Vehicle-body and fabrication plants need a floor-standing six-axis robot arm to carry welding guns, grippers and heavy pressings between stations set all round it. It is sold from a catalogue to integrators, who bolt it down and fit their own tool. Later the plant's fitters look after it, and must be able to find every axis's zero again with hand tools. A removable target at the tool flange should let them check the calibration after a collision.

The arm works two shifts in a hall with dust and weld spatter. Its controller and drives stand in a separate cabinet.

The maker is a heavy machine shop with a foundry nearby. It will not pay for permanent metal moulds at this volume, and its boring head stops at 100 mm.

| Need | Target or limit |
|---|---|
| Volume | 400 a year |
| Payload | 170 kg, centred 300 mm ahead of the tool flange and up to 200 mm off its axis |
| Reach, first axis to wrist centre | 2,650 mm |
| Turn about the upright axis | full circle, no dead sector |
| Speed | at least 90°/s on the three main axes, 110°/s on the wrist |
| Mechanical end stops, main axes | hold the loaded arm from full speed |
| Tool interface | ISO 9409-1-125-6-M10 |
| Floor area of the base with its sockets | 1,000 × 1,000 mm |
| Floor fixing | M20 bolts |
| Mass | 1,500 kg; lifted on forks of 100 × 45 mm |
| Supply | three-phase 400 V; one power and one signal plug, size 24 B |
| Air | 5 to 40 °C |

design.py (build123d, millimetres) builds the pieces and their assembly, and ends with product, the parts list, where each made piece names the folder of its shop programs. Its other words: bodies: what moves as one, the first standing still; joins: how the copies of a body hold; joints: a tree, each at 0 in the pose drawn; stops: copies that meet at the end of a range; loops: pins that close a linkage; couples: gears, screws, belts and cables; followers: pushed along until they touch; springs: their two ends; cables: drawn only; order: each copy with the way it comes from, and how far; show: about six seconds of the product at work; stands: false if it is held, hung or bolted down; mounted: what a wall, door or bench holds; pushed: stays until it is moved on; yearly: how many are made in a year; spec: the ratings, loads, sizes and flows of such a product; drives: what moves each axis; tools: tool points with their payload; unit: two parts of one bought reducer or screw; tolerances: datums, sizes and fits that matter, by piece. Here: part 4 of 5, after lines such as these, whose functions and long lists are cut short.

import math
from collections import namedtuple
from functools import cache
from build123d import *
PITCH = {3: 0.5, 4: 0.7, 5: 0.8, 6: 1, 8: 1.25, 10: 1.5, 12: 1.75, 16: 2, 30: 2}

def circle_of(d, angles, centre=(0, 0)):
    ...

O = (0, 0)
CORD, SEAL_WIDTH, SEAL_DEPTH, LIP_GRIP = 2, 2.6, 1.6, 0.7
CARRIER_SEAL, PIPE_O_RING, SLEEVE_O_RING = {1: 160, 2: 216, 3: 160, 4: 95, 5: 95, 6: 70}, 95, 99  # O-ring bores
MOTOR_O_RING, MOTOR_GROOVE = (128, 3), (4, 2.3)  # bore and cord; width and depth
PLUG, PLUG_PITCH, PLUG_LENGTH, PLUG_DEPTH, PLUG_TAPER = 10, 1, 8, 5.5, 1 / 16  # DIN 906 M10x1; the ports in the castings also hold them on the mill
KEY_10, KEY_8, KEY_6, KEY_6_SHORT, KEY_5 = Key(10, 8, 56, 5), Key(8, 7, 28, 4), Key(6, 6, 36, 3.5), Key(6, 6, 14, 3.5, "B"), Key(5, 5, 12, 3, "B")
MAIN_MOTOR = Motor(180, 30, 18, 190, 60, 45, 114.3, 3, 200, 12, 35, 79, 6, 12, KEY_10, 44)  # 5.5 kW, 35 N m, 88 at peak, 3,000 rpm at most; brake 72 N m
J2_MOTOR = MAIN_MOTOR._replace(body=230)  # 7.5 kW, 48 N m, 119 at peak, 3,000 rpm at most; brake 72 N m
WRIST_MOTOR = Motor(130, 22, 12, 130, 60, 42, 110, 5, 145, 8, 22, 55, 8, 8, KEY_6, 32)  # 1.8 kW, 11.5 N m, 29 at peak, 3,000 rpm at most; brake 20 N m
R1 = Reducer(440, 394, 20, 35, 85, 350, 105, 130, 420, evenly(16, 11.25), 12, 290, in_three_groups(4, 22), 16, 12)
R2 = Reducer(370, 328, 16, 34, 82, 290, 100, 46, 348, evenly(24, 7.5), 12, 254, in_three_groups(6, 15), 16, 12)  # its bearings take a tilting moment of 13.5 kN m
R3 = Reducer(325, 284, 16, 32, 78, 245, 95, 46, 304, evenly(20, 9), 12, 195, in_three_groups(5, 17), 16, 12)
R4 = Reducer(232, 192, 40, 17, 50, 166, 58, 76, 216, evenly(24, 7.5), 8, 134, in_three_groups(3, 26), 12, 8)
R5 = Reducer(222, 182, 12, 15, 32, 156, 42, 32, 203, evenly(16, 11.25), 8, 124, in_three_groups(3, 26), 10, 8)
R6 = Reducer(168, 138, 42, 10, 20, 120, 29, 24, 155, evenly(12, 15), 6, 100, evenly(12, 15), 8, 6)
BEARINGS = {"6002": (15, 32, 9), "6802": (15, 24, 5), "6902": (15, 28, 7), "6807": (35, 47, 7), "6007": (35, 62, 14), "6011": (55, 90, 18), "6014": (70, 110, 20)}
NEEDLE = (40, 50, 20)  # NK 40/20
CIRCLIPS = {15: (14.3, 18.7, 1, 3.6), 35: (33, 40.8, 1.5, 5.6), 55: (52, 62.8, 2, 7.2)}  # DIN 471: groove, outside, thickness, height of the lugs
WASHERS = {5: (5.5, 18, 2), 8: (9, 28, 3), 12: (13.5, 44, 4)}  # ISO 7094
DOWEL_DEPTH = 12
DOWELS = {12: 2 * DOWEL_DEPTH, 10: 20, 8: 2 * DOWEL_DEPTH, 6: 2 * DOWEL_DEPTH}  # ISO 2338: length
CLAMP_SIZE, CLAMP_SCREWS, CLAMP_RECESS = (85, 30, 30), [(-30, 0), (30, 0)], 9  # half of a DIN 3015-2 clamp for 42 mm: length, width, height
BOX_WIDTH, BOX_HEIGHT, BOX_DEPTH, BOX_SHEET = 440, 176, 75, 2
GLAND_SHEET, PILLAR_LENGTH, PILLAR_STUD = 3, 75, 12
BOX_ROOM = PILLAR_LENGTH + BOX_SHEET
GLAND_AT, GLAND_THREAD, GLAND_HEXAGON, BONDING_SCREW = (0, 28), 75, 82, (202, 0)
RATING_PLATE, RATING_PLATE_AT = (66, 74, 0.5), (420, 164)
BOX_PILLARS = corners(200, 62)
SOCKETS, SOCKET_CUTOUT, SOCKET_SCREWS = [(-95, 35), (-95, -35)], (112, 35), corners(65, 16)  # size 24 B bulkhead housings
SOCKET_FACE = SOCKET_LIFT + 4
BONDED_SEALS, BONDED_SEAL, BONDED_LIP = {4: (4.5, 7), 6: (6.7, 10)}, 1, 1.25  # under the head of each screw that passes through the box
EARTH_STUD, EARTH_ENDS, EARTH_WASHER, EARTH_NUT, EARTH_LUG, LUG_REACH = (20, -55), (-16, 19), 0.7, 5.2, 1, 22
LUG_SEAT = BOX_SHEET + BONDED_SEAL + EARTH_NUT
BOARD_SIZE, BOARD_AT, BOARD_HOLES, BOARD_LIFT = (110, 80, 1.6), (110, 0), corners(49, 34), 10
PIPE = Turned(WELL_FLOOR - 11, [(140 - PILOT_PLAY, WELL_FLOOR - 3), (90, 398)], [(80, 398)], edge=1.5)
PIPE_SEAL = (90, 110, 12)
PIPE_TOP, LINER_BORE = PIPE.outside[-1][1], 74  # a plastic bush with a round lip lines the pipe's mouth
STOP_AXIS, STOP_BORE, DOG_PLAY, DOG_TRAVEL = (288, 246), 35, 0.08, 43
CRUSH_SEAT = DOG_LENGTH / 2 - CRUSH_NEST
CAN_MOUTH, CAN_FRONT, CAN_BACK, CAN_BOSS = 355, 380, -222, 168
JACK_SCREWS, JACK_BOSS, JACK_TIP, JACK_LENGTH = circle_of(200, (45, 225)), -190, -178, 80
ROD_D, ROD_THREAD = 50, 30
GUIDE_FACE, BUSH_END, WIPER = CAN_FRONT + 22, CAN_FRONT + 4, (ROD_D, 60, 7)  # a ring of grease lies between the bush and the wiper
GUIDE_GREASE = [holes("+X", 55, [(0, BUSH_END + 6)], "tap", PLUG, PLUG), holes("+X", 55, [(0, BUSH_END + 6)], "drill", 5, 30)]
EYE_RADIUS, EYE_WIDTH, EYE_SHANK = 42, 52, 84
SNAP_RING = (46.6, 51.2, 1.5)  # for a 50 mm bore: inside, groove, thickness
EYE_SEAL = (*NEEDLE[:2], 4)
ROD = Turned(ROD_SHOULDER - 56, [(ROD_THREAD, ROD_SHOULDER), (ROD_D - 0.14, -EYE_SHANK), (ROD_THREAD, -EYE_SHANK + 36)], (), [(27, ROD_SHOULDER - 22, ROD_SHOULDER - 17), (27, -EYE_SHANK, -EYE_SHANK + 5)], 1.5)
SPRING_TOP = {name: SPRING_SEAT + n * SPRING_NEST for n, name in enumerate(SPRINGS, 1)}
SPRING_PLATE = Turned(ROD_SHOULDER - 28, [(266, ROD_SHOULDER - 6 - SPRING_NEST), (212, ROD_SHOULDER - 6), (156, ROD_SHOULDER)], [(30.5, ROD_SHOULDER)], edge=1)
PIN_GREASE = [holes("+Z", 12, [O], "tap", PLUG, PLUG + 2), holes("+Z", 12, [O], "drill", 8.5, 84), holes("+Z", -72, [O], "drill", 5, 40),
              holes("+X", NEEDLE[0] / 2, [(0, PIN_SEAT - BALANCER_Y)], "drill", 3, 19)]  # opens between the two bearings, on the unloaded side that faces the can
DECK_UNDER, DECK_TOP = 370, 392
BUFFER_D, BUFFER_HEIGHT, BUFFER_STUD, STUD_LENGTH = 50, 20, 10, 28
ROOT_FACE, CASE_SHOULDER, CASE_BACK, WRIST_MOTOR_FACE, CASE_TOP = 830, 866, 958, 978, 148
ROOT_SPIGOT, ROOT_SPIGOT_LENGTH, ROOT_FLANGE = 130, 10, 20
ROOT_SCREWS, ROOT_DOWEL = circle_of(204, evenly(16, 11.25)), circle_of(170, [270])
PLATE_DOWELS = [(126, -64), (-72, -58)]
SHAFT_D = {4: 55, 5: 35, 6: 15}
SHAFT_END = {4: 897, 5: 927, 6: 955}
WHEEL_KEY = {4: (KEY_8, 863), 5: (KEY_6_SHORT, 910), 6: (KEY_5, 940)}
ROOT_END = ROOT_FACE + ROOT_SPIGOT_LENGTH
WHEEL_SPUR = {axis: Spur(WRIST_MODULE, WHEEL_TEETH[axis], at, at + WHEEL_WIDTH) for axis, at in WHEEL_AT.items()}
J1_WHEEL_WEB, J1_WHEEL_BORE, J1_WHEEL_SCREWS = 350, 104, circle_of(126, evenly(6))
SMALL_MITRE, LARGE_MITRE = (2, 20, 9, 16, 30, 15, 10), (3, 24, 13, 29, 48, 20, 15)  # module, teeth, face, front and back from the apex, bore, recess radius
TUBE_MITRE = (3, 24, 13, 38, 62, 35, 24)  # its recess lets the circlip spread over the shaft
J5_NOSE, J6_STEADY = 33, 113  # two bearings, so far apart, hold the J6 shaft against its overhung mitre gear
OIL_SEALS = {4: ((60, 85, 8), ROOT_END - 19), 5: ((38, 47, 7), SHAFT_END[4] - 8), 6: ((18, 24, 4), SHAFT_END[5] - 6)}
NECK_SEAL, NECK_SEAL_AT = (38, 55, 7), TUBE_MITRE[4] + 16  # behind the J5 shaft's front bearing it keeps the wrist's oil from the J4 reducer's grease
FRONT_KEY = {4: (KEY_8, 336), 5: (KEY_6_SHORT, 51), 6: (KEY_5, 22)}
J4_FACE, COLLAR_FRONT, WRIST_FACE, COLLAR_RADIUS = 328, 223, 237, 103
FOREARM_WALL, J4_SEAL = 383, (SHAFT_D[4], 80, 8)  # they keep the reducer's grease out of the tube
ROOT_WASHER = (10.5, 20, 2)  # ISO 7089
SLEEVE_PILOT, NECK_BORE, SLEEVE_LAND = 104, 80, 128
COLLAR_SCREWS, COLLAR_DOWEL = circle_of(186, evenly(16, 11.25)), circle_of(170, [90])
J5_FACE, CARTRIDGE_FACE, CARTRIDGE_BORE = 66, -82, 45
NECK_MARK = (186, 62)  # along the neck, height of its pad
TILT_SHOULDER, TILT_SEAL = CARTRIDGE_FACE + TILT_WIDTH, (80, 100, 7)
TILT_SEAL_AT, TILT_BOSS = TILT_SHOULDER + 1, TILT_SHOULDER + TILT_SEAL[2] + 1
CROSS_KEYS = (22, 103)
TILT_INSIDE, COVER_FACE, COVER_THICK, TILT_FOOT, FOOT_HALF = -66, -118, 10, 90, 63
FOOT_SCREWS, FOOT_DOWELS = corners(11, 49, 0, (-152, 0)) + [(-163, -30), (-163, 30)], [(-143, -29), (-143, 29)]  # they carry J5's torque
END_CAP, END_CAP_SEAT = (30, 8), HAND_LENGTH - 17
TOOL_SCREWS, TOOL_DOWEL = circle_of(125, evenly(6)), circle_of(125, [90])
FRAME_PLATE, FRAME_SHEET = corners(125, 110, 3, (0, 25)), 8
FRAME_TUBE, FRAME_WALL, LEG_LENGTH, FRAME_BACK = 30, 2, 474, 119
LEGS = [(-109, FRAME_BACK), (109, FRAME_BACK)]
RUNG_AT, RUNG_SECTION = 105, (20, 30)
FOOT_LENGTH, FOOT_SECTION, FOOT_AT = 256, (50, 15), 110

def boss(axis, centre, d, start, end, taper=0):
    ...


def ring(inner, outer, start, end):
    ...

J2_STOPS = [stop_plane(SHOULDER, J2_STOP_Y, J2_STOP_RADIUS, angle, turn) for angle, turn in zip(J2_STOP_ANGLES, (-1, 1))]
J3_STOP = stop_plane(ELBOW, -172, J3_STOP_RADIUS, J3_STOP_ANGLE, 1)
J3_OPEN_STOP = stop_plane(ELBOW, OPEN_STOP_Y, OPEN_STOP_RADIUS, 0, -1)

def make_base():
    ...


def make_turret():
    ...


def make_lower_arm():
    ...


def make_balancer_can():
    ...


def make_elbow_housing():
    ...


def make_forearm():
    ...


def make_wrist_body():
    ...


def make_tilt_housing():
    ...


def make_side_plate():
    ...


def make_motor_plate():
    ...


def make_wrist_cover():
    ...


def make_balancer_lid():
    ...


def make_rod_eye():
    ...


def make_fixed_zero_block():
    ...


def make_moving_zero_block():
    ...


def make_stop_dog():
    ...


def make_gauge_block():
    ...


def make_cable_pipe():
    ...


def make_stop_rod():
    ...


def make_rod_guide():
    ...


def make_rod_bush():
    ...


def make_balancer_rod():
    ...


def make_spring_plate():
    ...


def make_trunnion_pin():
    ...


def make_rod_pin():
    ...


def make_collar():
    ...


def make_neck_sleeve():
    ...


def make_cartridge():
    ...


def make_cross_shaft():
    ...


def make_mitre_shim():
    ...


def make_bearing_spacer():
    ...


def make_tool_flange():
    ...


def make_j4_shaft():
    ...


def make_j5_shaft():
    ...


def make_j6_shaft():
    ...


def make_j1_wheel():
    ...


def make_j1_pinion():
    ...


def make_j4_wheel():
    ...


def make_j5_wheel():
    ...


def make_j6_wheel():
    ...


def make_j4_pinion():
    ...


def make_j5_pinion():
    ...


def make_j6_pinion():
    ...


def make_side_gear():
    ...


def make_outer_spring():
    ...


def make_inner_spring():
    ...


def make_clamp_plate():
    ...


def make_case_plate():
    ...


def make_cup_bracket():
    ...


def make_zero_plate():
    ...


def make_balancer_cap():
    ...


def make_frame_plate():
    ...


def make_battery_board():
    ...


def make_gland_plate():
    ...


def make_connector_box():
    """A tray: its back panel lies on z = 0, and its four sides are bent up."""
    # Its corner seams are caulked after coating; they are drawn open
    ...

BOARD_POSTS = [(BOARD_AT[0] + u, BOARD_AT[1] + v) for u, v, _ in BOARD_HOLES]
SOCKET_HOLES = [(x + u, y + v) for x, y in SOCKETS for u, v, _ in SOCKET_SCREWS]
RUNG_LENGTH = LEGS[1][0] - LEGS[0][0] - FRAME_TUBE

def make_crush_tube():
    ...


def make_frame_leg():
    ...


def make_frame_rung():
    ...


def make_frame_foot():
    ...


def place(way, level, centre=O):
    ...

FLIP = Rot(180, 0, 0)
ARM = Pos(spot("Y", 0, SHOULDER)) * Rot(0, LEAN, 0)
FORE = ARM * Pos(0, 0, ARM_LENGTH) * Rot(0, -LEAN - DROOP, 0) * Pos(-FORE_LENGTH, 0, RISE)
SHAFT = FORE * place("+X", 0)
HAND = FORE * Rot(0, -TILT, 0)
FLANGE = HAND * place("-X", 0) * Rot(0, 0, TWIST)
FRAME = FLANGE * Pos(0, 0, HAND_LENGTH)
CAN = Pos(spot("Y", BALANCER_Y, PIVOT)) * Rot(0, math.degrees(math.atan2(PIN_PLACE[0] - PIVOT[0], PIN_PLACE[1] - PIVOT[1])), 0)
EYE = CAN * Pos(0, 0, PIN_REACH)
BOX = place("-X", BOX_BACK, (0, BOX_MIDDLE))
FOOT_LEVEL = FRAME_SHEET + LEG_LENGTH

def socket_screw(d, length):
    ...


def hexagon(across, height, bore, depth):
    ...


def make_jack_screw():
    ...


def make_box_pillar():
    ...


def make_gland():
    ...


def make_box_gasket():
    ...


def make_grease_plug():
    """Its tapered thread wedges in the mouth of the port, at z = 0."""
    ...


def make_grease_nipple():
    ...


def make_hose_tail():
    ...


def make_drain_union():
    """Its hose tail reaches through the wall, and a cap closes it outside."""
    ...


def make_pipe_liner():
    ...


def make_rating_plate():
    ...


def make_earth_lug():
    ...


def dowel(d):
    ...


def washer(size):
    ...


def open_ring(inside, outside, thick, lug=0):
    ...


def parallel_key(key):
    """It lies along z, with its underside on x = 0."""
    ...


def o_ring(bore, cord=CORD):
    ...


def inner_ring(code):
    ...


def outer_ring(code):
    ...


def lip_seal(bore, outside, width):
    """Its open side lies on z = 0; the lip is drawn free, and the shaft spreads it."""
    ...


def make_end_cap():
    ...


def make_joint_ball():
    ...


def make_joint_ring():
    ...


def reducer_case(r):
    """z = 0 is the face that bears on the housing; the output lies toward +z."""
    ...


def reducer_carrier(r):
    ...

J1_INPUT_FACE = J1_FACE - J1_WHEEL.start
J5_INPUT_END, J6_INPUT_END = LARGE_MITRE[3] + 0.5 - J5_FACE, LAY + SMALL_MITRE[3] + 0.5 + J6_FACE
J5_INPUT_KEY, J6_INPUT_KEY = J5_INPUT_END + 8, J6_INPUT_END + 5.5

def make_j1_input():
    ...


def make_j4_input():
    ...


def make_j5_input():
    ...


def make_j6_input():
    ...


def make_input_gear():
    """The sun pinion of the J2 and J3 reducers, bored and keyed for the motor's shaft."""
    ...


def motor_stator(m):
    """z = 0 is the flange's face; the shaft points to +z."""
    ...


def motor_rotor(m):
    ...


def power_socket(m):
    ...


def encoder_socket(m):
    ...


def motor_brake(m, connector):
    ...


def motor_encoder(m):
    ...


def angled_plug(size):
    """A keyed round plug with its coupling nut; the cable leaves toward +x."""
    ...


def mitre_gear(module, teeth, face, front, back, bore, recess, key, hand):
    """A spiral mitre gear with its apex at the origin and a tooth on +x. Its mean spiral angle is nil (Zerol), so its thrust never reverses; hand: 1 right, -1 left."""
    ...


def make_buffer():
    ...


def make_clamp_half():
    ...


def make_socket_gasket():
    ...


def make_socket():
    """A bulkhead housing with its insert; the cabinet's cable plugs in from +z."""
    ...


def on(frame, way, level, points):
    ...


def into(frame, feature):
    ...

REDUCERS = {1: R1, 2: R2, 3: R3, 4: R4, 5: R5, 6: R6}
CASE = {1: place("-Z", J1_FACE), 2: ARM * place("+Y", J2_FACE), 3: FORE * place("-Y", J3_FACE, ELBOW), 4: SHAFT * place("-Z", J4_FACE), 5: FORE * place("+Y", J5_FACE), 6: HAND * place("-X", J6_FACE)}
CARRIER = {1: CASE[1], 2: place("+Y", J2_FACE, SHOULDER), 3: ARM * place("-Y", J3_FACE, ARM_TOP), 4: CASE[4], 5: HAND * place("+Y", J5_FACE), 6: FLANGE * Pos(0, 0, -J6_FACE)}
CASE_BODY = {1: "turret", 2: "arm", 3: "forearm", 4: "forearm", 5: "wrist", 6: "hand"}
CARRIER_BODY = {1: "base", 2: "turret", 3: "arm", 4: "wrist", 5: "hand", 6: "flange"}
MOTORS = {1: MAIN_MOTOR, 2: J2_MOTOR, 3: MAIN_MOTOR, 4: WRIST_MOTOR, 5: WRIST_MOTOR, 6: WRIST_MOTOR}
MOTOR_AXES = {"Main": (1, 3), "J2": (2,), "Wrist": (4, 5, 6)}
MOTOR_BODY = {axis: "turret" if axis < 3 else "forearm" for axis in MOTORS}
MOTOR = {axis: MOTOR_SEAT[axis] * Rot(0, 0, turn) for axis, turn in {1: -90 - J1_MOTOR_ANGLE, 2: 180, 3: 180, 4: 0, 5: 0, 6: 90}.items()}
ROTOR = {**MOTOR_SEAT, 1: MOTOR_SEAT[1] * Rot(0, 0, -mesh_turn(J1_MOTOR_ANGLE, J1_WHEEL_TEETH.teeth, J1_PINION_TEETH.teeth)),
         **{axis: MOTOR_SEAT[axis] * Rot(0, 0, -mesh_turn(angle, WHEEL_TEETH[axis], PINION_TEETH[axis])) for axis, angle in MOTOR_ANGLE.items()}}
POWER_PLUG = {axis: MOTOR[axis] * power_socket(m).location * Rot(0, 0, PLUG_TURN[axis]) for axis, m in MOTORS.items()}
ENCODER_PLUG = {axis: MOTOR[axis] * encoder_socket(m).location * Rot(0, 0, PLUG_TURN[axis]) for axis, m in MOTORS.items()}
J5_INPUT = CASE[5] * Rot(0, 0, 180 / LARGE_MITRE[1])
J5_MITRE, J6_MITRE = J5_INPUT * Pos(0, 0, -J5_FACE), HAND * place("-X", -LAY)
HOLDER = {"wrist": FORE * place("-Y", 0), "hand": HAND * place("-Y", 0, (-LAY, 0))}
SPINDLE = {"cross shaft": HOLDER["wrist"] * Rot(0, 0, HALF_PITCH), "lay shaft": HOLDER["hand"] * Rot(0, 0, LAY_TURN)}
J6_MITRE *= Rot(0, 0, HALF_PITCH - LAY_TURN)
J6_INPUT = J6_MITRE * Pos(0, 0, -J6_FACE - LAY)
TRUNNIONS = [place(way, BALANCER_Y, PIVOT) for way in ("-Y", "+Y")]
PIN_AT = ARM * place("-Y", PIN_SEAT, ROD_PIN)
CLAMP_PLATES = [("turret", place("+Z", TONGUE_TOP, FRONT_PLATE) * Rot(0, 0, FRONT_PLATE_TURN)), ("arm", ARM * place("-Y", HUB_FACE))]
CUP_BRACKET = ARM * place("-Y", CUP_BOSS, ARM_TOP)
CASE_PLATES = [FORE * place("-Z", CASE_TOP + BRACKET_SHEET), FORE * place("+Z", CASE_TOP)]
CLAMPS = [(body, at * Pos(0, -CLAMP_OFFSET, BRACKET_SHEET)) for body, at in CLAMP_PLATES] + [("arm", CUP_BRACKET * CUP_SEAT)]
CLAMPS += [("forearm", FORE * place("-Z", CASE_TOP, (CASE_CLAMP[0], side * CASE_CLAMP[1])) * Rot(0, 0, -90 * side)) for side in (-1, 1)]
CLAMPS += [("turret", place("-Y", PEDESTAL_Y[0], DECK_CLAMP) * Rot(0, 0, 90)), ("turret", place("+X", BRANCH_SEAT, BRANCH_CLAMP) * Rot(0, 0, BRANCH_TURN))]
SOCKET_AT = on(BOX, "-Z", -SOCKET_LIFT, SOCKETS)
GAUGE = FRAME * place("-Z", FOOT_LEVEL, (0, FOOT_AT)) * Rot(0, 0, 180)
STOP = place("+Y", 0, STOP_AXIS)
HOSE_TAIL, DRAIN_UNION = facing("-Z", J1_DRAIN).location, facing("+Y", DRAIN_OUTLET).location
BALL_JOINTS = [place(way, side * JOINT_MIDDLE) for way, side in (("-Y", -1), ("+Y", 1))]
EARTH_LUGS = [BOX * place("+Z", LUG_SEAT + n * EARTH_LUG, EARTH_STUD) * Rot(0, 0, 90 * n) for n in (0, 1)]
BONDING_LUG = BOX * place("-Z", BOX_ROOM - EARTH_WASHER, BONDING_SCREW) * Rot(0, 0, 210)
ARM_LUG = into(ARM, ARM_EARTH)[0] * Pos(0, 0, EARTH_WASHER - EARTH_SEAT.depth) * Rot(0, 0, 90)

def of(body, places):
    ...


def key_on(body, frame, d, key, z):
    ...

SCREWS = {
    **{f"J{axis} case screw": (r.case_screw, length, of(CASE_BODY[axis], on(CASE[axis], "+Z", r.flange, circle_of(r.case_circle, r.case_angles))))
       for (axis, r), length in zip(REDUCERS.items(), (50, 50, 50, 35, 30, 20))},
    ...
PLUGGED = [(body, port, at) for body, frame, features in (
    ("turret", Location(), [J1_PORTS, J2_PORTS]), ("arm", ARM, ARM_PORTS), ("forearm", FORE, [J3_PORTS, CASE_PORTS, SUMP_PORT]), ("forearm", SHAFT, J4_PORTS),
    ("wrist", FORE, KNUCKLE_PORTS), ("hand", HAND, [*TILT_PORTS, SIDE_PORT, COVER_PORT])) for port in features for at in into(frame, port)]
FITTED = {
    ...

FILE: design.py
    "Key 8x28": [key_on("J4 shaft", SHAFT, SHAFT_D[4], *keys[4]) for keys in (FRONT_KEY, WHEEL_KEY)],
    "Key 6x14": [key_on("J5 shaft", SHAFT, SHAFT_D[5], *keys[5]) for keys in (FRONT_KEY, WHEEL_KEY)] + [key_on("J5 input", J5_INPUT, LARGE_MITRE[5], KEY_6_SHORT, J5_INPUT_KEY)],
    "Key 5x12": [key_on(body, at, SHAFT_D[6], KEY_5, z) for body, at in SPINDLE.items() for z in CROSS_KEYS]
                + [key_on("J6 shaft", SHAFT, SHAFT_D[6], *keys[6]) for keys in (FRONT_KEY, WHEEL_KEY)] + [key_on("J6 input", J6_INPUT, SHAFT_D[6], KEY_5, J6_INPUT_KEY)],
    "Circlip 55": [("J4 shaft", SHAFT * Pos(0, 0, WHEEL_SPUR[4].end))],
    "Circlip 35": [("J5 shaft", SHAFT * place("-Z", TUBE_MITRE[3])), ("J5 shaft", SHAFT * Pos(0, 0, WHEEL_SPUR[5].end))],
    "Circlip 15": [("J6 shaft", SHAFT * Pos(0, 0, WHEEL_SPUR[6].end))],
    **{f"Dowel {d}": [(CARRIER_BODY[axis], CARRIER[axis] * Pos(r.out_circle / 2, 0, r.length - DOWEL_DEPTH)) for axis, r in REDUCERS.items() if r.dowel == d] for d in (12, 8, 6)},
    "Dowel 10": of("flange", on(FRAME, "+Z", -12, TOOL_DOWEL)),
    **{f"Seal {r.pilot}": [(CASE_BODY[axis], CASE[axis] * Pos(0, 0, -SEAL_DEPTH / 2)) for axis in REDUCERS if REDUCERS[axis] == r] for r in REDUCERS.values()},
    f"Seal {MOTOR_O_RING[0]}": [(MOTOR_BODY[axis], MOTOR[axis] * Pos(0, 0, MOTOR_GROOVE[1] / 2)) for axis in (1, 2, 3)],
    f"Seal {WRIST_MOTOR.spigot}": [(MOTOR_BODY[axis], MOTOR[axis] * Pos(0, 0, SEAL_DEPTH / 2)) for axis in (4, 5, 6)],
    **{f"Seal {d}": [(CARRIER_BODY[axis], CARRIER[axis] * Pos(0, 0, r.length + SEAL_DEPTH / 2)) for axis, r in REDUCERS.items() if CARRIER_SEAL[axis] == d] for d in CARRIER_SEAL.values()},
    f"Seal {ROOT_SPIGOT}": [("forearm", SHAFT * place("-Z", ROOT_FACE + SEAL_DEPTH / 2))],
    f"Seal {SLEEVE_PILOT}": [("wrist", SHAFT * place("-Z", WRIST_FACE - SEAL_DEPTH / 2))],
    f"Seal {SLEEVE_O_RING}": [("wrist", SHAFT * place("-Z", WRIST_FACE - 5 - SEAL_DEPTH / 2))],
    "Grease plug": [(body, at) for body, _, at in PLUGGED],
    "Grease nipple": of("arm", into(PIN_AT, PIN_GREASE[0])) + of("can", into(CAN, GUIDE_GREASE[0])),
    "Buffer": of("turret", [stop.location for stop in J2_STOPS]) + of("forearm", [FORE * stop.location for stop in (J3_STOP, J3_OPEN_STOP)]),
    "Crush tube": of("dog", [place(way, side * CRUSH_SEAT, STOP_AXIS) for way, side in (("-Y", -1), ("+Y", 1))]),
    "Pivot bearing inner ring": of("turret", [CAN * at for at in BALL_JOINTS]),
    "Pivot bearing outer ring": of("can", [CAN * at for at in BALL_JOINTS]),
    "Jack screw": of("can", on(CAN, "-Z", JACK_TIP - JACK_LENGTH, JACK_SCREWS)),
    "Jack nut": of("can", on(CAN, "-Z", CAN_BACK, JACK_SCREWS)),

    "Needle bearing": of("rod", [EYE * place(way, 0) for way in ("-Y", "+Y")]),
    "Eye seal": of("rod", [EYE * place(way, side * (EYE_WIDTH / 2 - EYE_SEAL[2])) for way, side in (("-Y", -1), ("+Y", 1))]),
    "Root washer": of("forearm", on(SHAFT, "-Z", ROOT_FACE - ROOT_FLANGE, ROOT_SCREWS)),
    "Snap ring": of("rod", [EYE * place(way, side * NEEDLE[2]) for way, side in (("-Y", -1), ("+Y", 1))]),
    "Clamp plate": CLAMP_PLATES,
    "Case plate": of("forearm", CASE_PLATES),
    "Clamp half": [(body, at * half) for body, at in CLAMPS for half in (Location(), place("-Z", 2 * CLAMP_SIZE[2]))],
    "Trunnion pin": of("turret", TRUNNIONS),
    "Cartridge": list(HOLDER.items()),
    "Cross shaft": list(SPINDLE.items()),
    "Side gear": list(SPINDLE.items()),
    "Small mitre gear": list(SPINDLE.items()),
    "Left-hand mitre gear": [("J6 shaft", SHAFT), ("J6 input", J6_MITRE)],
    **{f"{size} motor {part}": [(f"J{axis} rotor", ROTOR[axis]) if part == "rotor" else (MOTOR_BODY[axis], MOTOR[axis]) for axis in axes]
       for size, axes in MOTOR_AXES.items() for part in ("stator", "rotor", "brake", "encoder")},
    "Main power plug": [(MOTOR_BODY[axis], POWER_PLUG[axis]) for axis in (1, 2, 3)],
    "Wrist power plug": [(MOTOR_BODY[axis], POWER_PLUG[axis]) for axis in (4, 5, 6)],
    "Encoder plug": [(MOTOR_BODY[axis], ENCODER_PLUG[axis]) for axis in MOTORS],
    "Box pillar": of("base", on(BOX, "-Z", BOX_ROOM, BOX_PILLARS)),
    "Socket gasket": of("base", on(BOX, "-Z", 0, SOCKETS)),
    "Socket nut": of("base", on(BOX, "+Z", BOX_SHEET, SOCKET_HOLES)),
    # two nuts fix the earth stud in the box; the inside lugs and the supply's lug each have a washer and a nut of their own
    "Earth washer": of("base", [BOX * place(way, level, at) for way, level, at in (
        ("-Z", 0, EARTH_STUD), ("-Z", BOX_ROOM, BONDING_SCREW), ("-Z", -EARTH_WASHER - EARTH_NUT, EARTH_STUD), ("+Z", LUG_SEAT + 2 * EARTH_LUG, EARTH_STUD))])
    + [("arm", ARM_LUG * Pos(0, 0, -EARTH_WASHER))],
    "Earth nut": of("base", [BOX * place(way, level, EARTH_STUD) for way, level in (
        ("-Z", -EARTH_WASHER), ("+Z", LUG_SEAT - EARTH_NUT), ("-Z", -2 * EARTH_WASHER - EARTH_NUT), ("+Z", LUG_SEAT + 2 * EARTH_LUG + EARTH_WASHER))]),
    "Earth lug": of("base", [*EARTH_LUGS, BONDING_LUG]) + [("arm", ARM_LUG)],
    "Bonded seal M4": of("base", on(BOX, "-Z", -SOCKET_FACE, SOCKET_HOLES)),
    "Bonded seal M6": of("base", on(BOX, "-Z", 0, BOX_PILLARS) + on(BOX, "+Z", BOX_SHEET, [EARTH_STUD])),
    "Standoff": of("base", on(BOX, "+Z", 0, BOARD_POSTS)),
}
FITTED["Dowel 8"] += (of("forearm", on(SHAFT, "+Z", ROOT_FACE - DOWEL_DEPTH, ROOT_DOWEL) + on(SHAFT, "+Z", CASE_BACK - DOWEL_DEPTH, PLATE_DOWELS))
                      + of("wrist", on(SHAFT, "+Z", WRIST_FACE - DOWEL_DEPTH, COLLAR_DOWEL)))
FITTED[f"Seal {PIPE_O_RING}"] += [("base", Pos(0, 0, PIPE.start - SEAL_DEPTH / 2))]
FITTED["Dowel 12"] += of("hand", on(HAND, "+Y", TILT_FOOT - DOWEL_DEPTH, FOOT_DOWELS))
SCREWS.update({f"End screw M{d}": (d, length, [(body, at * Pos(0, 0, WASHERS[d][2])) for body, at in FITTED[f"Washer M{d}"]]) for d, length in ((8, 20), (5, 12))})
# code: the bodies of the inner and the outer ring, and the place
BALL_BEARINGS = {
    "6002": [(spindle, holder, HOLDER[holder] * Pos(0, 0, z)) for spindle, holder in zip(SPINDLE, HOLDER) for z in (30, 79)],
    "6902": [("J6 shaft", "J5 shaft", SHAFT * Pos(0, 0, J5_NOSE))],
    "6802": [("J6 shaft", "J5 shaft", SHAFT * Pos(0, 0, z)) for z in (SHAFT_END[5] - 5, J6_STEADY)],
    "6807": [("J5 shaft", "J4 shaft", SHAFT * Pos(0, 0, SHAFT_END[4] - 7))],
    "6007": [("J5 shaft", "wrist", SHAFT * Pos(0, 0, TUBE_MITRE[4]))],
    "6011": [("J4 shaft", "forearm", SHAFT * Pos(0, 0, ROOT_END - 18))],
    "6014": [("wrist", "hand", FORE * place("+Y", CARTRIDGE_FACE))],
}
for code, bearings in BALL_BEARINGS.items():
    FITTED[f"Bearing {code} inner ring"] = [(inner, at) for inner, _, at in bearings]
    FITTED[f"Bearing {code} outer ring"] = [(outer, at) for _, outer, at in bearings]
FITTED.update({name: places for name, (_, _, places) in SCREWS.items()})


def copies(name, piece):
    return [at * piece for _, at in FITTED[name]]


def screws(name):
    return copies(name, socket_screw(*SCREWS[name][:2]))


if __name__ == "__main__":
    assembly = Compound(children=[
        Location() * make_base(),  # Base-1
        Location() * make_cable_pipe(),  # Cable pipe-1
        Location() * make_stop_dog(),  # Stop dog-1
        STOP * make_stop_rod(),  # Stop rod-1
        *copies("Crush tube", make_crush_tube()),  # Crush tube
        Location() * make_turret(),  # Turret-1
        Location() * make_j1_wheel(),  # J1 wheel-1
        ROTOR[1] * make_j1_pinion(),  # J1 pinion-1
        ARM * make_lower_arm(),  # Lower arm-1
        PIN_AT * make_rod_pin(),  # Rod pin-1
        CAN * make_balancer_can(),  # Balancer can-1
        CAN * make_balancer_lid(),  # Balancer lid-1
        CAN * make_rod_guide(),  # Rod guide-1
        CAN * make_rod_bush(),  # Rod bush-1
        CAN * place("-Z", CAN_BACK) * make_balancer_cap(),  # Balancer cap-1
        CAN * place("-Z", SPRING_TOP["Outer spring"]) * make_outer_spring(),  # Outer spring-1
        CAN * place("-Z", SPRING_TOP["Inner spring"]) * make_inner_spring(),  # Inner spring-1
        EYE * make_balancer_rod(),  # Balancer rod-1
        EYE * make_rod_eye(),  # Rod eye-1
        EYE * make_spring_plate(),  # Spring plate-1
        FORE * make_elbow_housing(),  # Elbow housing-1
        FORE * make_motor_plate(),  # Motor plate-1
        SHAFT * make_forearm(),  # Forearm-1
        SHAFT * make_j4_shaft(),  # J4 shaft-1
        SHAFT * make_j5_shaft(),  # J5 shaft-1
        SHAFT * make_j6_shaft(),  # J6 shaft-1
        SHAFT * make_j4_wheel(),  # J4 wheel-1
        SHAFT * make_j5_wheel(),  # J5 wheel-1
        SHAFT * make_j6_wheel(),  # J6 wheel-1
        SHAFT * make_mitre_shim(),  # Mitre shim-1
        SHAFT * make_bearing_spacer(),  # Bearing spacer-1
        SHAFT * make_collar(),  # Collar-1
        SHAFT * make_neck_sleeve(),  # Neck sleeve-1
        SHAFT * make_fixed_zero_block(),  # Fixed zero block-1
        SHAFT * make_moving_zero_block(),  # Moving zero block-1
        ROTOR[4] * make_j4_pinion(),  # J4 pinion-1
        ROTOR[5] * make_j5_pinion(),  # J5 pinion-1
        ROTOR[6] * make_j6_pinion(),  # J6 pinion-1
        FORE * make_wrist_body(),  # Wrist body-1
        FORE * Pos(NECK_MARK[0], 0, NECK_MARK[1]) * make_zero_plate(),  # Zero plate-1
        HAND * make_tilt_housing(),  # Tilt housing-1
        HAND * make_side_plate(),  # Side plate-1
        HAND * make_wrist_cover(),  # Wrist cover-1
        FLANGE * make_tool_flange(),  # Tool flange-1
        FRAME * make_frame_plate(),  # Frame plate-1
        FRAME * place("+X", -RUNG_LENGTH / 2, (FRAME_BACK, RUNG_AT)) * make_frame_rung(),  # Frame rung-1
        FRAME * place("+X", -FOOT_LENGTH / 2, (FOOT_AT, FOOT_LEVEL + FOOT_SECTION[1] / 2)) * make_frame_foot(),  # Frame foot-1
        GAUGE * make_gauge_block(),  # Gauge block-1
        BOX * make_connector_box(),  # Connector box-1
        BOX * Pos(*BOARD_AT, BOARD_LIFT) * make_battery_board(),  # Battery board-1
        Pos(0, 0, DECK_TOP - PIPE_SEAL[2]) * lip_seal(*PIPE_SEAL),  # Pipe seal-1
        SHAFT * Pos(0, 0, FOREARM_WALL + 1) * lip_seal(*J4_SEAL),  # J4 shaft seal-1
        SHAFT * place("-Z", OIL_SEALS[4][1]) * lip_seal(*OIL_SEALS[4][0]),  # J4 oil seal-1
        SHAFT * place("-Z", OIL_SEALS[5][1]) * lip_seal(*OIL_SEALS[5][0]),  # J5 oil seal-1
        SHAFT * place("-Z", OIL_SEALS[6][1]) * lip_seal(*OIL_SEALS[6][0]),  # J6 oil seal-1
        SHAFT * Pos(0, 0, NECK_SEAL_AT) * lip_seal(*NECK_SEAL),  # Neck seal-1
        HAND * place("+Y", TILT_SEAL_AT) * lip_seal(*TILT_SEAL),  # Tilt seal-1
        CAN * place("-Z", GUIDE_FACE) * lip_seal(*WIPER),  # Rod wiper-1
        FLANGE * place("-Z", END_CAP_SEAT) * make_end_cap(),  # End cap-1
        HOSE_TAIL * make_hose_tail(),  # Hose tail-1
        DRAIN_UNION * make_drain_union(),  # Drain union-1
        Pos(0, 0, PIPE_TOP) * make_pipe_liner(),  # Pipe liner-1
        place("-Y", -BOX_WIDTH / 2, RATING_PLATE_AT) * make_rating_plate(),  # Rating plate-1
        *copies("Eye seal", lip_seal(*EYE_SEAL)),  # Eye seal
        *copies("Grease nipple", make_grease_nipple()),  # Grease nipple
        *[at * make_frame_leg() for at in on(FRAME, "+Z", FRAME_SHEET, LEGS)],  # Frame leg
        *copies("Trunnion pin", make_trunnion_pin()),  # Trunnion pin
        *copies("Cartridge", make_cartridge()),  # Cartridge
        *copies("Cross shaft", make_cross_shaft()),  # Cross shaft
        *copies("Side gear", make_side_gear()),  # Side gear
        *copies("Clamp plate", make_clamp_plate()),  # Clamp plate
        CUP_BRACKET * make_cup_bracket(),  # Cup bracket-1
        *copies("Case plate", make_case_plate()),  # Case plate
        *copies("Clamp half", make_clamp_half()),  # Clamp half
        *copies("Buffer", make_buffer()),  # Buffer
        *copies("Grease plug", make_grease_plug()),  # Grease plug
        *copies("Box pillar", make_box_pillar()),  # Box pillar
        CASE[1] * reducer_case(R1),  # J1 reducer case-1
        CARRIER[1] * reducer_carrier(R1),  # J1 reducer carrier-1
        CASE[1] * make_j1_input(),  # J1 reducer input-1
        CASE[4] * reducer_case(R4),  # J4 reducer case-1
        CARRIER[4] * reducer_carrier(R4),  # J4 reducer carrier-1
        CASE[4] * make_j4_input(),  # J4 reducer input-1
        CASE[5] * reducer_case(R5),  # J5 reducer case-1
        CARRIER[5] * reducer_carrier(R5),  # J5 reducer carrier-1
        J5_INPUT * make_j5_input(),  # J5 reducer input-1
        CASE[6] * reducer_case(R6),  # J6 reducer case-1
        CARRIER[6] * reducer_carrier(R6),  # J6 reducer carrier-1
        J6_INPUT * make_j6_input(),  # J6 reducer input-1
        CASE[2] * reducer_case(R2),  # J2 reducer case-1
        CARRIER[2] * reducer_carrier(R2),  # J2 reducer carrier-1
        ROTOR[2] * make_input_gear(),  # J2 reducer input gear-1
        CASE[3] * reducer_case(R3),  # Arm reducer case-1
        CARRIER[3] * reducer_carrier(R3),  # Arm reducer carrier-1
        ROTOR[3] * make_input_gear(),  # Arm reducer input gear-1
        *copies("J2 motor stator", motor_stator(J2_MOTOR)),  # J2 motor stator
        *copies("J2 motor rotor", motor_rotor(J2_MOTOR)),  # J2 motor rotor
        *copies("J2 motor brake", motor_brake(J2_MOTOR, 40)),  # J2 motor brake
        *copies("J2 motor encoder", motor_encoder(J2_MOTOR)),  # J2 motor encoder
        *copies("Main motor stator", motor_stator(MAIN_MOTOR)),  # Main motor stator
        *copies("Main motor rotor", motor_rotor(MAIN_MOTOR)),  # Main motor rotor
        *copies("Main motor brake", motor_brake(MAIN_MOTOR, 40)),  # Main motor brake
        *copies("Main motor encoder", motor_encoder(MAIN_MOTOR)),  # Main motor encoder
        *copies("Main power plug", angled_plug(40)),  # Main power plug
        *copies("Wrist motor stator", motor_stator(WRIST_MOTOR)),  # Wrist motor stator
        *copies("Wrist motor rotor", motor_rotor(WRIST_MOTOR)),  # Wrist motor rotor
        *copies("Wrist motor brake", motor_brake(WRIST_MOTOR, 23)),  # Wrist motor brake
        *copies("Wrist motor encoder", motor_encoder(WRIST_MOTOR)),  # Wrist motor encoder
        *copies("Wrist power plug", angled_plug(23)),  # Wrist power plug
        *copies("Encoder plug", angled_plug(17)),  # Encoder plug
        *copies("Small mitre gear", mitre_gear(*SMALL_MITRE, KEY_5, 1)),  # Small mitre gear
        *copies("Left-hand mitre gear", mitre_gear(*SMALL_MITRE, KEY_5, -1)),  # Left-hand mitre gear
        J5_MITRE * mitre_gear(*LARGE_MITRE, KEY_6_SHORT, 1),  # Large mitre gear-1
        SHAFT * mitre_gear(*TUBE_MITRE, KEY_6_SHORT, -1),  # Hollow mitre gear-1
        *copies("Bearing 6002 inner ring", inner_ring("6002")),  # Bearing 6002 inner ring
        *copies("Bearing 6002 outer ring", outer_ring("6002")),  # Bearing 6002 outer ring
        *copies("Bearing 6802 inner ring", inner_ring("6802")),  # Bearing 6802 inner ring
        *copies("Bearing 6802 outer ring", outer_ring("6802")),  # Bearing 6802 outer ring
        *copies("Bearing 6902 inner ring", inner_ring("6902")),  # Bearing 6902 inner ring
        *copies("Bearing 6902 outer ring", outer_ring("6902")),  # Bearing 6902 outer ring
        *copies("Bearing 6807 inner ring", inner_ring("6807")),  # Bearing 6807 inner ring
        *copies("Bearing 6807 outer ring", outer_ring("6807")),  # Bearing 6807 outer ring
        *copies("Bearing 6007 inner ring", inner_ring("6007")),  # Bearing 6007 inner ring
        *copies("Bearing 6007 outer ring", outer_ring("6007")),  # Bearing 6007 outer ring
        *copies("Bearing 6011 inner ring", inner_ring("6011")),  # Bearing 6011 inner ring
        *copies("Bearing 6011 outer ring", outer_ring("6011")),  # Bearing 6011 outer ring
        *copies("Bearing 6014 inner ring", inner_ring("6014")),  # Bearing 6014 inner ring
        *copies("Bearing 6014 outer ring", outer_ring("6014")),  # Bearing 6014 outer ring
        *copies("Needle bearing", ring(*NEEDLE[:2], 0, NEEDLE[2])),  # Needle bearing
        *copies("Pivot bearing inner ring", make_joint_ball()),  # Pivot bearing inner ring
        *copies("Pivot bearing outer ring", make_joint_ring()),  # Pivot bearing outer ring
        *copies("Key 10x56", parallel_key(KEY_10)),  # Key 10x56
        *copies("Key 8x28", parallel_key(KEY_8)),  # Key 8x28
        *copies("Key 6x36", parallel_key(KEY_6)),  # Key 6x36
        *copies("Key 6x14", parallel_key(KEY_6_SHORT)),  # Key 6x14
        *copies("Key 5x12", parallel_key(KEY_5)),  # Key 5x12
        *copies("Circlip 55", open_ring(*CIRCLIPS[55])),  # Circlip 55
        *copies("Circlip 35", open_ring(*CIRCLIPS[35])),  # Circlip 35
        *copies("Circlip 15", open_ring(*CIRCLIPS[15])),  # Circlip 15
        *copies("Snap ring", open_ring(*SNAP_RING)),  # Snap ring
        *copies("Washer M12", washer(12)),  # Washer M12
        *copies("Washer M8", washer(8)),  # Washer M8
        *copies("Washer M5", washer(5)),  # Washer M5
        *copies("Root washer", ring(*ROOT_WASHER[:2], 0, ROOT_WASHER[2])),  # Root washer
        *copies("Dowel 12", dowel(12)),  # Dowel 12
        *copies("Dowel 10", dowel(10)),  # Dowel 10
        *copies("Dowel 8", dowel(8)),  # Dowel 8
        *copies("Dowel 6", dowel(6)),  # Dowel 6
        *copies("Seal 394", o_ring(R1.pilot)),  # Seal 394
        *copies("Seal 328", o_ring(R2.pilot)),  # Seal 328
        *copies("Seal 284", o_ring(R3.pilot)),  # Seal 284
        *copies("Seal 192", o_ring(R4.pilot)),  # Seal 192
        *copies("Seal 182", o_ring(R5.pilot)),  # Seal 182
        *copies("Seal 138", o_ring(R6.pilot)),  # Seal 138
        *copies("Seal 216", o_ring(CARRIER_SEAL[2])),  # Seal 216
        *copies("Seal 160", o_ring(CARRIER_SEAL[1])),  # Seal 160
        *copies("Seal 70", o_ring(CARRIER_SEAL[6])),  # Seal 70
        *copies("Seal 130", o_ring(ROOT_SPIGOT)),  # Seal 130
        *copies("Seal 104", o_ring(SLEEVE_PILOT)),  # Seal 104
        *copies("Seal 99", o_ring(SLEEVE_O_RING)),  # Seal 99
        *copies("Seal 95", o_ring(PIPE_O_RING)),  # Seal 95
        *copies("Seal 128", o_ring(*MOTOR_O_RING)),  # Seal 128
        *copies("Seal 110", o_ring(WRIST_MOTOR.spigot)),  # Seal 110
        EYE * place("-Z", SPRING_PLATE.start) * hexagon(46, 24, ROD_THREAD, 24),  # Rod nut-1
        *copies("Jack screw", make_jack_screw()),  # Jack screw
        *copies("Jack nut", hexagon(24, 8, 16, 8)),  # Jack nut
        *copies("Earth washer", ring(6.4, 11, 0, EARTH_WASHER)),  # Earth washer
        *copies("Bonded seal M4", ring(*BONDED_SEALS[4], 0, BONDED_LIP)),  # Bonded seal M4
        *copies("Bonded seal M6", ring(*BONDED_SEALS[6], 0, BONDED_LIP)),  # Bonded seal M6
        *copies("Socket gasket", make_socket_gasket()),  # Socket gasket
        *copies("Socket nut", hexagon(7, 5, 4, 5)),  # Socket nut
        BOX * Pos(0, 0, BOX_ROOM) * make_gland_plate(),  # Gland plate-1
        BOX * place("-Z", BOX_ROOM) * make_box_gasket(),  # Box gasket-1
        BOX * place("+Z", BOX_ROOM + GLAND_SHEET, GLAND_AT) * make_gland(),  # Gland-1
        BOX * place("-Z", BOX_ROOM, GLAND_AT) * hexagon(GLAND_HEXAGON, 7, GLAND_THREAD, 7),  # Gland nut-1
        BOX * place("+Z", EARTH_ENDS[1], EARTH_STUD) * boss("Z", O, 6, EARTH_ENDS[0] - EARTH_ENDS[1], 0),  # Earth stud-1
        *copies("Earth nut", hexagon(10, EARTH_NUT, 6, EARTH_NUT)),  # Earth nut
        *copies("Earth lug", make_earth_lug()),  # Earth lug
        SOCKET_AT[0] * make_socket(),  # Power socket-1
        SOCKET_AT[1] * make_socket(),  # Signal socket-1
        *copies("Standoff", ring(3, 4.2, 0, BOARD_LIFT)),  # Standoff
        *screws("J1 case screw"),  # J1 case screw
        *screws("J1 carrier screw"),  # J1 carrier screw
        *screws("J1 motor screw"),  # J1 motor screw
        *screws("J2 case screw"),  # J2 case screw
        *screws("J2 carrier screw"),  # J2 carrier screw
        *screws("J2 motor screw"),  # J2 motor screw
        *screws("J3 case screw"),  # J3 case screw
        *screws("J3 carrier screw"),  # J3 carrier screw
        *screws("J3 motor screw"),  # J3 motor screw
        *screws("J4 case screw"),  # J4 case screw
        *screws("J4 carrier screw"),  # J4 carrier screw
        *screws("J4 motor screw"),  # J4 motor screw
        *screws("J5 case screw"),  # J5 case screw
        *screws("J5 carrier screw"),  # J5 carrier screw
        *screws("J5 motor screw"),  # J5 motor screw
        *screws("J6 case screw"),  # J6 case screw
        *screws("J6 carrier screw"),  # J6 carrier screw
        *screws("J6 motor screw"),  # J6 motor screw
        *screws("Pipe screw"),  # Pipe screw
        *screws("Stop rod screw"),  # Stop rod screw
        *screws("J1 wheel screw"),  # J1 wheel screw
        *screws("J1 pinion screw"),  # J1 pinion screw
        *screws("Draw screw"),  # Draw screw
        *screws("Lid screw"),  # Lid screw
        *screws("Guide screw"),  # Guide screw
        *screws("Cap screw"),  # Cap screw
        *screws("Trunnion screw"),  # Trunnion screw
        *screws("Rod pin screw"),  # Rod pin screw
        *screws("Root screw"),  # Root screw
        *screws("Motor plate screw"),  # Motor plate screw
        *screws("Collar screw"),  # Collar screw
        *screws("Cartridge screw"),  # Cartridge screw
        *screws("Side plate screw"),  # Side plate screw
        *screws("Cover screw"),  # Cover screw
        *screws("Zero block screw"),  # Zero block screw
        *screws("Zero plate screw"),  # Zero plate screw
        *screws("Frame screw"),  # Frame screw
        *screws("Gauge screw"),  # Gauge screw
        *screws("Bracket screw"),  # Bracket screw
        *screws("Clamp screw"),  # Clamp screw
        *screws("Box screw"),  # Box screw
        *screws("Socket screw"),  # Socket screw
        *screws("Board screw"),  # Board screw
        *screws("End screw M8"),  # End screw M8
        *screws("End screw M5"),  # End screw M5
        *screws("Bonding screw"),  # Bonding screw
        *screws("Earth screw"),  # Earth screw
    ])


# ---------------------------------------------------------------- pieces
YELLOW, GREY, LEMON, BLACK, STEEL = "#f2b400 paint", "#3d3e46 paint", "#e6cf12 paint", "blackened steel", "steel"
# The iron is EN-GJS-500-7, the A356 is treated to T6, and 42CrMo4 is bought quenched and tempered.
IRON, ALLOY, GEAR_STEEL, C45, TOUGH, MILD = "ductile iron", "aluminium A356", "case-hardening steel 16MnCr5", "steel C45", "alloy steel 42CrMo4", "mild steel S235"

MADE = [
    (IRON, GREY, "Base"),
    (IRON, YELLOW, "Turret", "Lower arm", "Balancer can", "Elbow housing", "Wrist body", "Tilt housing", "Side plate"),
    (ALLOY, YELLOW, "Forearm"),
    ("aluminium 6061-T6", YELLOW, "Wrist cover", "Motor plate"),
    (MILD, YELLOW, "Balancer lid", "Balancer cap"),
    (C45, YELLOW, "Collar"),
    (GEAR_STEEL, STEEL, "J1 wheel", "J1 pinion", "J4 wheel", "J5 wheel", "J6 wheel", "J4 pinion", "J5 pinion", "J6 pinion", "Side gear"),
    (C45, STEEL, "J4 shaft", "J5 shaft", "Neck sleeve", "Cartridge", "Mitre shim", "Bearing spacer", "Spring plate", "Gauge block"),
    (TOUGH, STEEL, "J6 shaft", "Cross shaft"),
    (TOUGH, "chrome", "Balancer rod"),
    (GEAR_STEEL, BLACK, "Trunnion pin", "Rod pin"),
    (C45, BLACK, "Cable pipe", "Rod guide", "Rod eye", "Tool flange", "Fixed zero block", "Moving zero block"),
    ("phosphor bronze", "bronze", "Rod bush"),
    ("spring steel", BLACK, "Outer spring", "Inner spring"),
    (MILD, BLACK, "Clamp plate", "Case plate", "Zero plate"),
    (MILD, LEMON, "Frame plate", "Frame leg", "Frame rung", "Frame foot"),
    ("steel DC01", "#1f2024 paint", "Connector box", "Gland plate"),
    ("FR4", "green plastic", "Battery board"),
    (TOUGH, BLACK, "Stop dog", "Stop rod"),
    (MILD, BLACK, "Crush tube", "Cup bracket"),
]
PAINTED_SCREWS = ("J2 carrier screw", "J3 case screw", "J3 carrier screw", "J4 case screw", "J5 case screw", "J5 carrier screw", "Root screw", "Collar screw", "Side plate screw")


def thread(d, start, end, centre=O, male=False, pitch=None):
    return {"male": male, "d": d, "pitch": pitch or PITCH[d], "from": [*centre, start], "to": [*centre, end]}


def socket_thread(plane, d):
    return {"male": True, "d": d, "pitch": 1, "from": list(plane.origin), "to": list(plane.origin + plane.z_dir * 12)}


def unit(name, grams, finish=STEEL, threads=(), material="steel", **more):
    return {"bought": name, "grams": grams, "finish": finish, "material": material, "threads": list(threads), **more}


def reducer_unit(prefix, name, r, grams, finish, last="input", threads=()):
    tapped = [thread(r.out_screw, r.length, r.length - 2 * r.out_screw, at) for at in circle_of(r.out_circle, r.out_angles)]
    return {f"{prefix} reducer case": unit(name, grams[0], finish), f"{prefix} reducer carrier": unit(name, grams[1], BLACK, tapped), f"{prefix} reducer {last}": unit(name, grams[2], STEEL, threads)}


def motor_unit(prefix, name, m, connector, grams):
    return {f"{prefix} motor stator": unit(name, grams[0], "black paint"),
            f"{prefix} motor rotor": unit(name, grams[1], STEEL, [thread(m.end_screw, m.shaft_length, m.shaft_length - 2.5 * m.end_screw)]),
            f"{prefix} motor brake": unit(name, grams[2], "black paint", [socket_thread(power_socket(m), connector)]),
            f"{prefix} motor encoder": unit(name, grams[3], "black paint", [socket_thread(encoder_socket(m), 17)])}


PIECES = {
    **{name: {"folder": name.lower().replace(" ", "_"), "material": material, "finish": finish} for material, finish, *names in MADE for name in names},
    **reducer_unit("J1", "hollow cycloidal reducer D440, 41:1, 3,136 N m, with main bearings and lip seal", R1, (33000, 43000, 4000), BLACK,
                   threads=[thread(8, J1_INPUT_FACE, J1_INPUT_FACE + 16, at) for at in J1_WHEEL_SCREWS]),
    **reducer_unit("J2", "cycloidal reducer D370, 170:1 at the case, 6,350 N m, with main bearings and lip seal", R2, (20000, 54000, 2000), BLACK, "input gear"),
    **reducer_unit("Arm", "cycloidal reducer D325, 171:1, 4,900 N m, with main bearings and lip seal", R3, (18000, 37000, 2000), YELLOW, "input gear"),
    **reducer_unit("J4", "hollow cycloidal reducer D232, 78:1, 1,176 N m, with main bearings and lip seal", R4, (6000, 12000, 1200), YELLOW),
    **reducer_unit("J5", "flat cycloidal reducer D222, 102:1, 1,225 N m, with main bearings and lip seal", R5, (3600, 7600, 400), YELLOW, threads=[thread(8, J5_INPUT_END, J5_INPUT_END + 20)]),
    **reducer_unit("J6", "cycloidal reducer D168, 84:1, 600 N m, with main bearings and lip seal", R6, (2000, 5800, 300), BLACK, threads=[thread(5, J6_INPUT_END, J6_INPUT_END + 14)]),
    **motor_unit("Main", "AC servo motor 180 flange 400 V 5.5 kW 35 N m with shaft seal, 24 V brake and absolute encoder", MAIN_MOTOR, 40, (18000, 7500, 4000, 800)),
    **motor_unit("J2", "AC servo motor 180 flange 400 V 7.5 kW 48 N m with shaft seal, 24 V brake and absolute encoder", J2_MOTOR, 40, (22000, 9500, 4000, 800)),
    **motor_unit("Wrist", "AC servo motor 130 flange 400 V 1.8 kW 11.5 N m with shaft seal, 24 V brake and absolute encoder", WRIST_MOTOR, 23, (6000, 2600, 1900, 500)),
    "Main power plug": unit("angled power plug M40, 8 poles, 70 A, keyed", 300, "#5b5a45 paint", [thread(40, 2, 12, pitch=1)], "zinc"),
    "Wrist power plug": unit("angled power plug M23, 8 poles, 30 A, keyed", 110, "#5b5a45 paint", [thread(23, 2, 12, pitch=1)], "zinc"),
    "Encoder plug": unit("angled signal plug M17, 9 poles, keyed", 50, "#5b5a45 paint", [thread(17, 2, 12, pitch=1)], "zinc"),
    "Power socket": unit("bulkhead connector size 24 B, power and brake modules, 690 V 70 A", 420, "grey paint", material="aluminium"),
    "Signal socket": unit("bulkhead connector size 24 B, 64 signal poles", 380, "grey paint", material="aluminium"),
    **{name: unit(f"hardened and ground Zerol spiral mitre gear, module {sizes[0]}, {sizes[1]} teeth, bore {sizes[5]}, {hand} hand", grams) for name, sizes, hand, grams in (
        ("Small mitre gear", SMALL_MITRE, "right", 70), ("Left-hand mitre gear", SMALL_MITRE, "left", 70), ("Large mitre gear", LARGE_MITRE, "right", 330), ("Hollow mitre gear", TUBE_MITRE, "left", 380))},
    **{f"Bearing {code} {half} ring": {"bought": f"BEARING {code}" if code in ("6002", "6802", "6902") else "sealed ball bearing {}-2RS {}x{}x{}".format(code, *sizes), "material": "steel", "finish": STEEL}
       for code, sizes in BEARINGS.items() for half in ("inner", "outer")},
    "Needle bearing": unit("needle roller bearing NK 40/20", 80),
    "Pivot bearing inner ring": unit("sealed maintenance-free spherical plain bearing GE 40 UK-2RS", 140),
    "Pivot bearing outer ring": unit("sealed maintenance-free spherical plain bearing GE 40 UK-2RS", 170),
    "Snap ring": {"bought": "snap ring for bores SB 50", "material": "spring steel", "finish": BLACK, "flexible": True},
    **{f"Key {key.width}x{key.length}": {"bought": f"parallel key DIN 6885 {key.form} {key.width}x{key.height}x{key.length}", "material": "steel", "finish": STEEL} for key in (KEY_10, KEY_8, KEY_6, KEY_6_SHORT, KEY_5)},
    **{f"Circlip {d}": {"bought": f"circlip DIN 471 {d}", "material": "spring steel", "finish": BLACK, "flexible": True} for d in CIRCLIPS},
    **{f"Washer M{d}": {"bought": "large washer {}x{}x{}".format(*sizes), "material": "steel", "finish": STEEL} for d, sizes in WASHERS.items()},
    **{f"Dowel {d}": {"bought": f"ISO2338 {d}x{length}"} for d, length in DOWELS.items()},
    **{f"Seal {d:.0f}": {"bought": f"ORING {d}x{CORD}", "material": "rubber NBR"} for d in [r.pilot for r in REDUCERS.values()]
       + [*CARRIER_SEAL.values(), WRIST_MOTOR.spigot, PIPE_O_RING, ROOT_SPIGOT, SLEEVE_PILOT, SLEEVE_O_RING]},
    f"Seal {MOTOR_O_RING[0]}": {"bought": "ORING {}x{}".format(*MOTOR_O_RING), "material": "rubber NBR"},
    **{name: unit("{} {}x{}x{} NBR".format(kind, *sizes), grams, "black rubber", material="rubber NBR") for name, kind, sizes, grams in (
        ("Pipe seal", "radial shaft seal", PIPE_SEAL, 70), ("J4 shaft seal", "radial shaft seal", J4_SEAL, 40), ("Tilt seal", "radial shaft seal", TILT_SEAL, 35),
        *[(f"J{axis} oil seal", "radial shaft seal", OIL_SEALS[axis][0], grams) for axis, grams in ((4, 42), (5, 9), (6, 2))],
        ("Neck seal", "radial shaft seal", NECK_SEAL, 18), ("Eye seal", "sealing ring G", EYE_SEAL, 5), ("Rod wiper", "metal-cased rod wiper", WIPER, 15))},
    "End cap": unit("sealing end cap 30x8 NBR", 8, "black rubber", material="rubber NBR"),
    **{name: unit(kind, grams, "zinc steel", [thread(PLUG, 0, -7, male=True)]) for name, kind, grams in (
        ("Grease nipple", "grease nipple DIN 71412 A M10", 8), ("Hose tail", "hose tail M10 for an 8 mm push-on hose", 12), ("Drain union", "capped drain union M10 for an 8 mm push-on hose", 24))},
    "Pipe liner": unit("conduit end bush with a round lip, for an 80 mm bore", 30, "black plastic", material="PA6"),
    "Rating plate": unit("self-adhesive blank rating plate 66x74", 7, "aluminium", material="aluminium"),
    "Root washer": {"bought": "ISO7089 M10", "finish": YELLOW},
    "Jack screw": {"bought": f"ISO4017 M16x{JACK_LENGTH}", "finish": BLACK},
    "Jack nut": {"bought": "ISO4035 M16"},
    "Buffer": unit("polyurethane stop buffer 50x20, 92 Shore A, with M10x28 stud", 90, "black rubber", [thread(BUFFER_STUD, 0, -STUD_LENGTH, male=True)], "TPU"),
    "Clamp half": unit("half of a hose clamp DIN 3015-2, 42 mm", 85, "black plastic", material="PA6"),
    "Grease plug": unit("taper plug DIN 906 M10x1", 3.5, YELLOW, [thread(PLUG, 0, -PLUG_DEPTH, male=True, pitch=PLUG_PITCH)]),
    "Rod nut": unit("all-metal lock nut M30x2", 220, threads=[thread(ROD_THREAD, 0, 24)]),
    "Earth washer": unit("toothed lock washer DIN 6797 A 6.4", 0.3, "zinc steel"),
    **{f"Bonded seal M{d}": unit("bonded sealing washer {}x{}x{}".format(*sizes, BONDED_SEAL), 0.2, "black rubber", material="rubber NBR")
       for d, sizes in BONDED_SEALS.items()},
    "Earth nut": {"bought": "ISO4032 M6"},
    "Earth stud": {"bought": "ROD M6x35"},
    "Earth lug": unit("ring terminal DIN 46234 6-10", 3, "zinc steel", material="copper"),
    "Standoff": {"bought": f"STANDOFF M3x{BOARD_LIFT}"},
    "Box pillar": unit("hexagon spacer M6x75, male and female", 48, "zinc steel", [thread(6, 0, -PILLAR_STUD, male=True), thread(6, PILLAR_LENGTH, PILLAR_LENGTH - 14)]),
    "Socket gasket": unit("flat gasket for a size 24 B housing", 5, "black rubber", material="rubber NBR"),
    "Socket nut": {"bought": "ISO10511 M4"},
    "Gland": unit("cable gland M75x1.5 with multi-hole insert", 580, "nickel", [thread(GLAND_THREAD, 0, -12, male=True, pitch=1.5)], "brass C360"),
    "Gland nut": unit("lock nut M75x1.5", 85, "nickel", [thread(GLAND_THREAD, 0, 7, pitch=1.5)], "brass C360"),
    "Box gasket": unit("self-adhesive EPDM foam strip 10x3", 6, "black rubber", material="foam"),
    **{name: {"bought": f"ISO4762 M{d}x{length}", "finish": YELLOW if name in PAINTED_SCREWS else BLACK} for name, (d, length, _) in SCREWS.items()},
}
PIECES["Balancer rod"]["threads"] = [thread(ROD_THREAD, ROD.grooves[1][2], ROD.outside[-1][1], male=True), thread(ROD_THREAD, ROD.start, ROD.grooves[0][1], male=True)]
PIECES["Rod eye"]["threads"] = [thread(ROD_THREAD, -EYE_SHANK, 40 - EYE_SHANK)]


def each(name, *numbers):
    """Names of copies: those numbered, or all."""
    return [f"{name}-{n}" for n in numbers or range(1, len(FITTED.get(name, [0])) + 1)]


def first(*names):
    return [f"{name}-1" for name in names]


BODIES = {
    "base": first("Base", "Cable pipe", "J1 reducer carrier", "Connector box", "Battery board", "Power socket", "Signal socket", "Earth stud", "Gland plate", "Box gasket", "Gland", "Gland nut",
                  "Hose tail", "Drain union", "Stop rod", "Pipe liner", "Rating plate"),
    "dog": first("Stop dog"),
    "turret": first("Turret", "J1 reducer case", "J2 reducer carrier", "Pipe seal"),
    "arm": first("Lower arm", "Rod pin", "J2 reducer case", "Arm reducer carrier", "Cup bracket"),
    "forearm": first("Elbow housing", "Motor plate", "Forearm", "Arm reducer case", "J4 reducer case", "J4 shaft seal", "J4 oil seal", "Fixed zero block"),
    "wrist": first("Collar", "Neck sleeve", "Neck seal", "Wrist body", "J4 reducer carrier", "J5 reducer case", "Moving zero block", "Zero plate"),
    "hand": first("Tilt housing", "Side plate", "Wrist cover", "J5 reducer carrier", "J6 reducer case", "Tilt seal"),
    "flange": first("Tool flange", "End cap", "J6 reducer carrier", "Frame plate", "Frame rung", "Frame foot", "Gauge block") + each("Frame leg", 1, 2),
    "can": first("Balancer can", "Balancer lid", "Balancer cap", "Rod guide", "Rod bush", "Rod wiper", "Outer spring", "Inner spring"),
    "rod": first("Balancer rod", "Rod eye", "Spring plate", "Rod nut"),
    "J1 input": first("J1 reducer input", "J1 wheel"),
    "J4 shaft": first("J4 shaft", "J4 wheel", "J4 reducer input", "J5 oil seal"),
    "J5 shaft": first("J5 shaft", "J5 wheel", "Hollow mitre gear", "J6 oil seal"),
    "J6 shaft": first("J6 shaft", "J6 wheel", "Mitre shim", "Bearing spacer"),
    "J5 input": first("J5 reducer input", "Large mitre gear"),
    "J6 input": first("J6 reducer input"),
    "J2 rotor": first("J2 reducer input gear"),
    "J3 rotor": first("Arm reducer input gear"),
    **{f"J{axis} rotor": first(f"J{axis} pinion") for axis in (1, 4, 5, 6)},
}
for name, places in FITTED.items():
    for copy, (body, _) in zip(each(name), places):
        BODIES.setdefault(body, []).append(copy)


DOWEL_HOSTS = first("J1 reducer carrier", "J2 reducer carrier", "Arm reducer carrier",
                    *2 * ["Tilt housing"], "Tool flange", "J4 reducer carrier", "J5 reducer carrier", *3 * ["Elbow housing"], "Collar", "J6 reducer carrier")


def point(frame, *at):
    return [round(c, 3) for c in (frame * Pos(*at)).position]


def heading(frame, *way):
    return [round(c, 6) for c in ((frame * Pos(*way or (0, 0, 1))).position - frame.position).normalized()]


def hinge(name, fixed, moving, frame, limits=None):
    return {"name": name, "type": "hinge", "on": fixed, "moves": moving, "at": point(frame, 0, 0, 0), "axis": heading(frame), **({"range": list(limits)} if limits else {})}


# ---------------------------------------------------------------- order of assembly
WORLD = Location()
UP, DOWN, NEAR, FAR, REAR, FRONT = (heading(at) for at in (WORLD, FLIP, CASE[3], CASE[5], SHAFT, CASE[4]))


def put(names, way=None, travel=80):
    return {"put": names, **({"from": way, "travel": travel} if way else {})}


def fit(name, *numbers, way=(0, 0, 1), travel=None):
    """Small parts that come in along their own axis."""
    return put(each(name, *numbers), heading(FITTED[name][numbers[0] - 1 if numbers else 0][1], *way), travel or (SCREWS[name][1] + 10 if name in SCREWS else 30))


def steer(names, frame, *moves):
    """Parts that come in by several straight moves."""
    return {"put": names, "path": [[round(math.hypot(*move) * c, 3) for c in heading(frame, *move)] for move in moves]}


def from_both_sides(name):
    """A ring of sixteen screws or washers on the forearm, put in from above and from below."""
    return [steer(each(name, *range(n, n + 8)), SHAFT, (0, 0, -45), (0, side * 150, 0)) for n, side in ((1, 1), (9, -1))]


def key_in(name, number):
    return fit(name, number, way=(1, 0, 0), travel=10)


def bearing(code, number, way, travel):
    return put(each(f"Bearing {code} inner ring", number) + each(f"Bearing {code} outer ring", number), way, travel)


def built(name, steps, way, travel):
    return [{"group": name, "steps": steps}, put([f"@{name}"], way, travel)]


def plugs(*features):
    return [fit("Grease plug", *[n for n, (_, plugged, _) in enumerate(PLUGGED, 1) if plugged is port]) for port in features]


def reducer(axis, *parts):
    return first(*[f"{'Arm' if axis == 3 else f'J{axis}'} reducer {part}" for part in parts or ("case", "carrier", "input")])


def motor(axis, parts=("stator", "rotor", "brake", "encoder")):
    return [f"{size} motor {part}-{axes.index(axis) + 1}" for size, axes in MOTOR_AXES.items() if axis in axes for part in parts]


def mount_motor(axis):
    n, along = (axis - 1) % 3 + 1, heading(ROTOR[axis])
    if axis in (2, 3):
        gear = [put(reducer(axis, "input gear"), along), fit("Draw screw", axis - 1)]
    else:
        gear = [put(first(f"J{axis} pinion"), along), *([fit("Washer M12"), fit("J1 pinion screw")] if axis == 1 else [fit("Washer M8", n, travel=70), fit("End screw M8", n, travel=80)])]
    return [fit("Seal 128" if axis < 4 else "Seal 110", n, way=(0, 0, -1)),
            *built(f"J{axis} motor", [put(motor(axis)), key_in("Key 10x56" if axis < 4 else "Key 6x36", n), *gear, fit("Main power plug" if axis < 4 else "Wrist power plug", n), fit("Encoder plug", axis)],
                   heading(ROTOR[axis], 0, 0, -1), 260),
            fit(f"J{axis} motor screw")]


def mount_cartridge(n):
    steps = [put(each("Cross shaft", n)), bearing("6002", 2 * n - 1, FAR, 40), key_in("Key 5x12", 2 * n - 1), put(each("Small mitre gear", n), FAR, 30), fit("Washer M5", 2 * n - 1), fit("End screw M5", 2 * n - 1),
             put(each("Cartridge", n), NEAR, 100), bearing("6002", 2 * n, NEAR, 40), key_in("Key 5x12", 2 * n)]
    return [*built(f"cartridge {n}", steps, NEAR, 130), fit("Cartridge screw", *range(4 * n - 3, 4 * n + 1))]
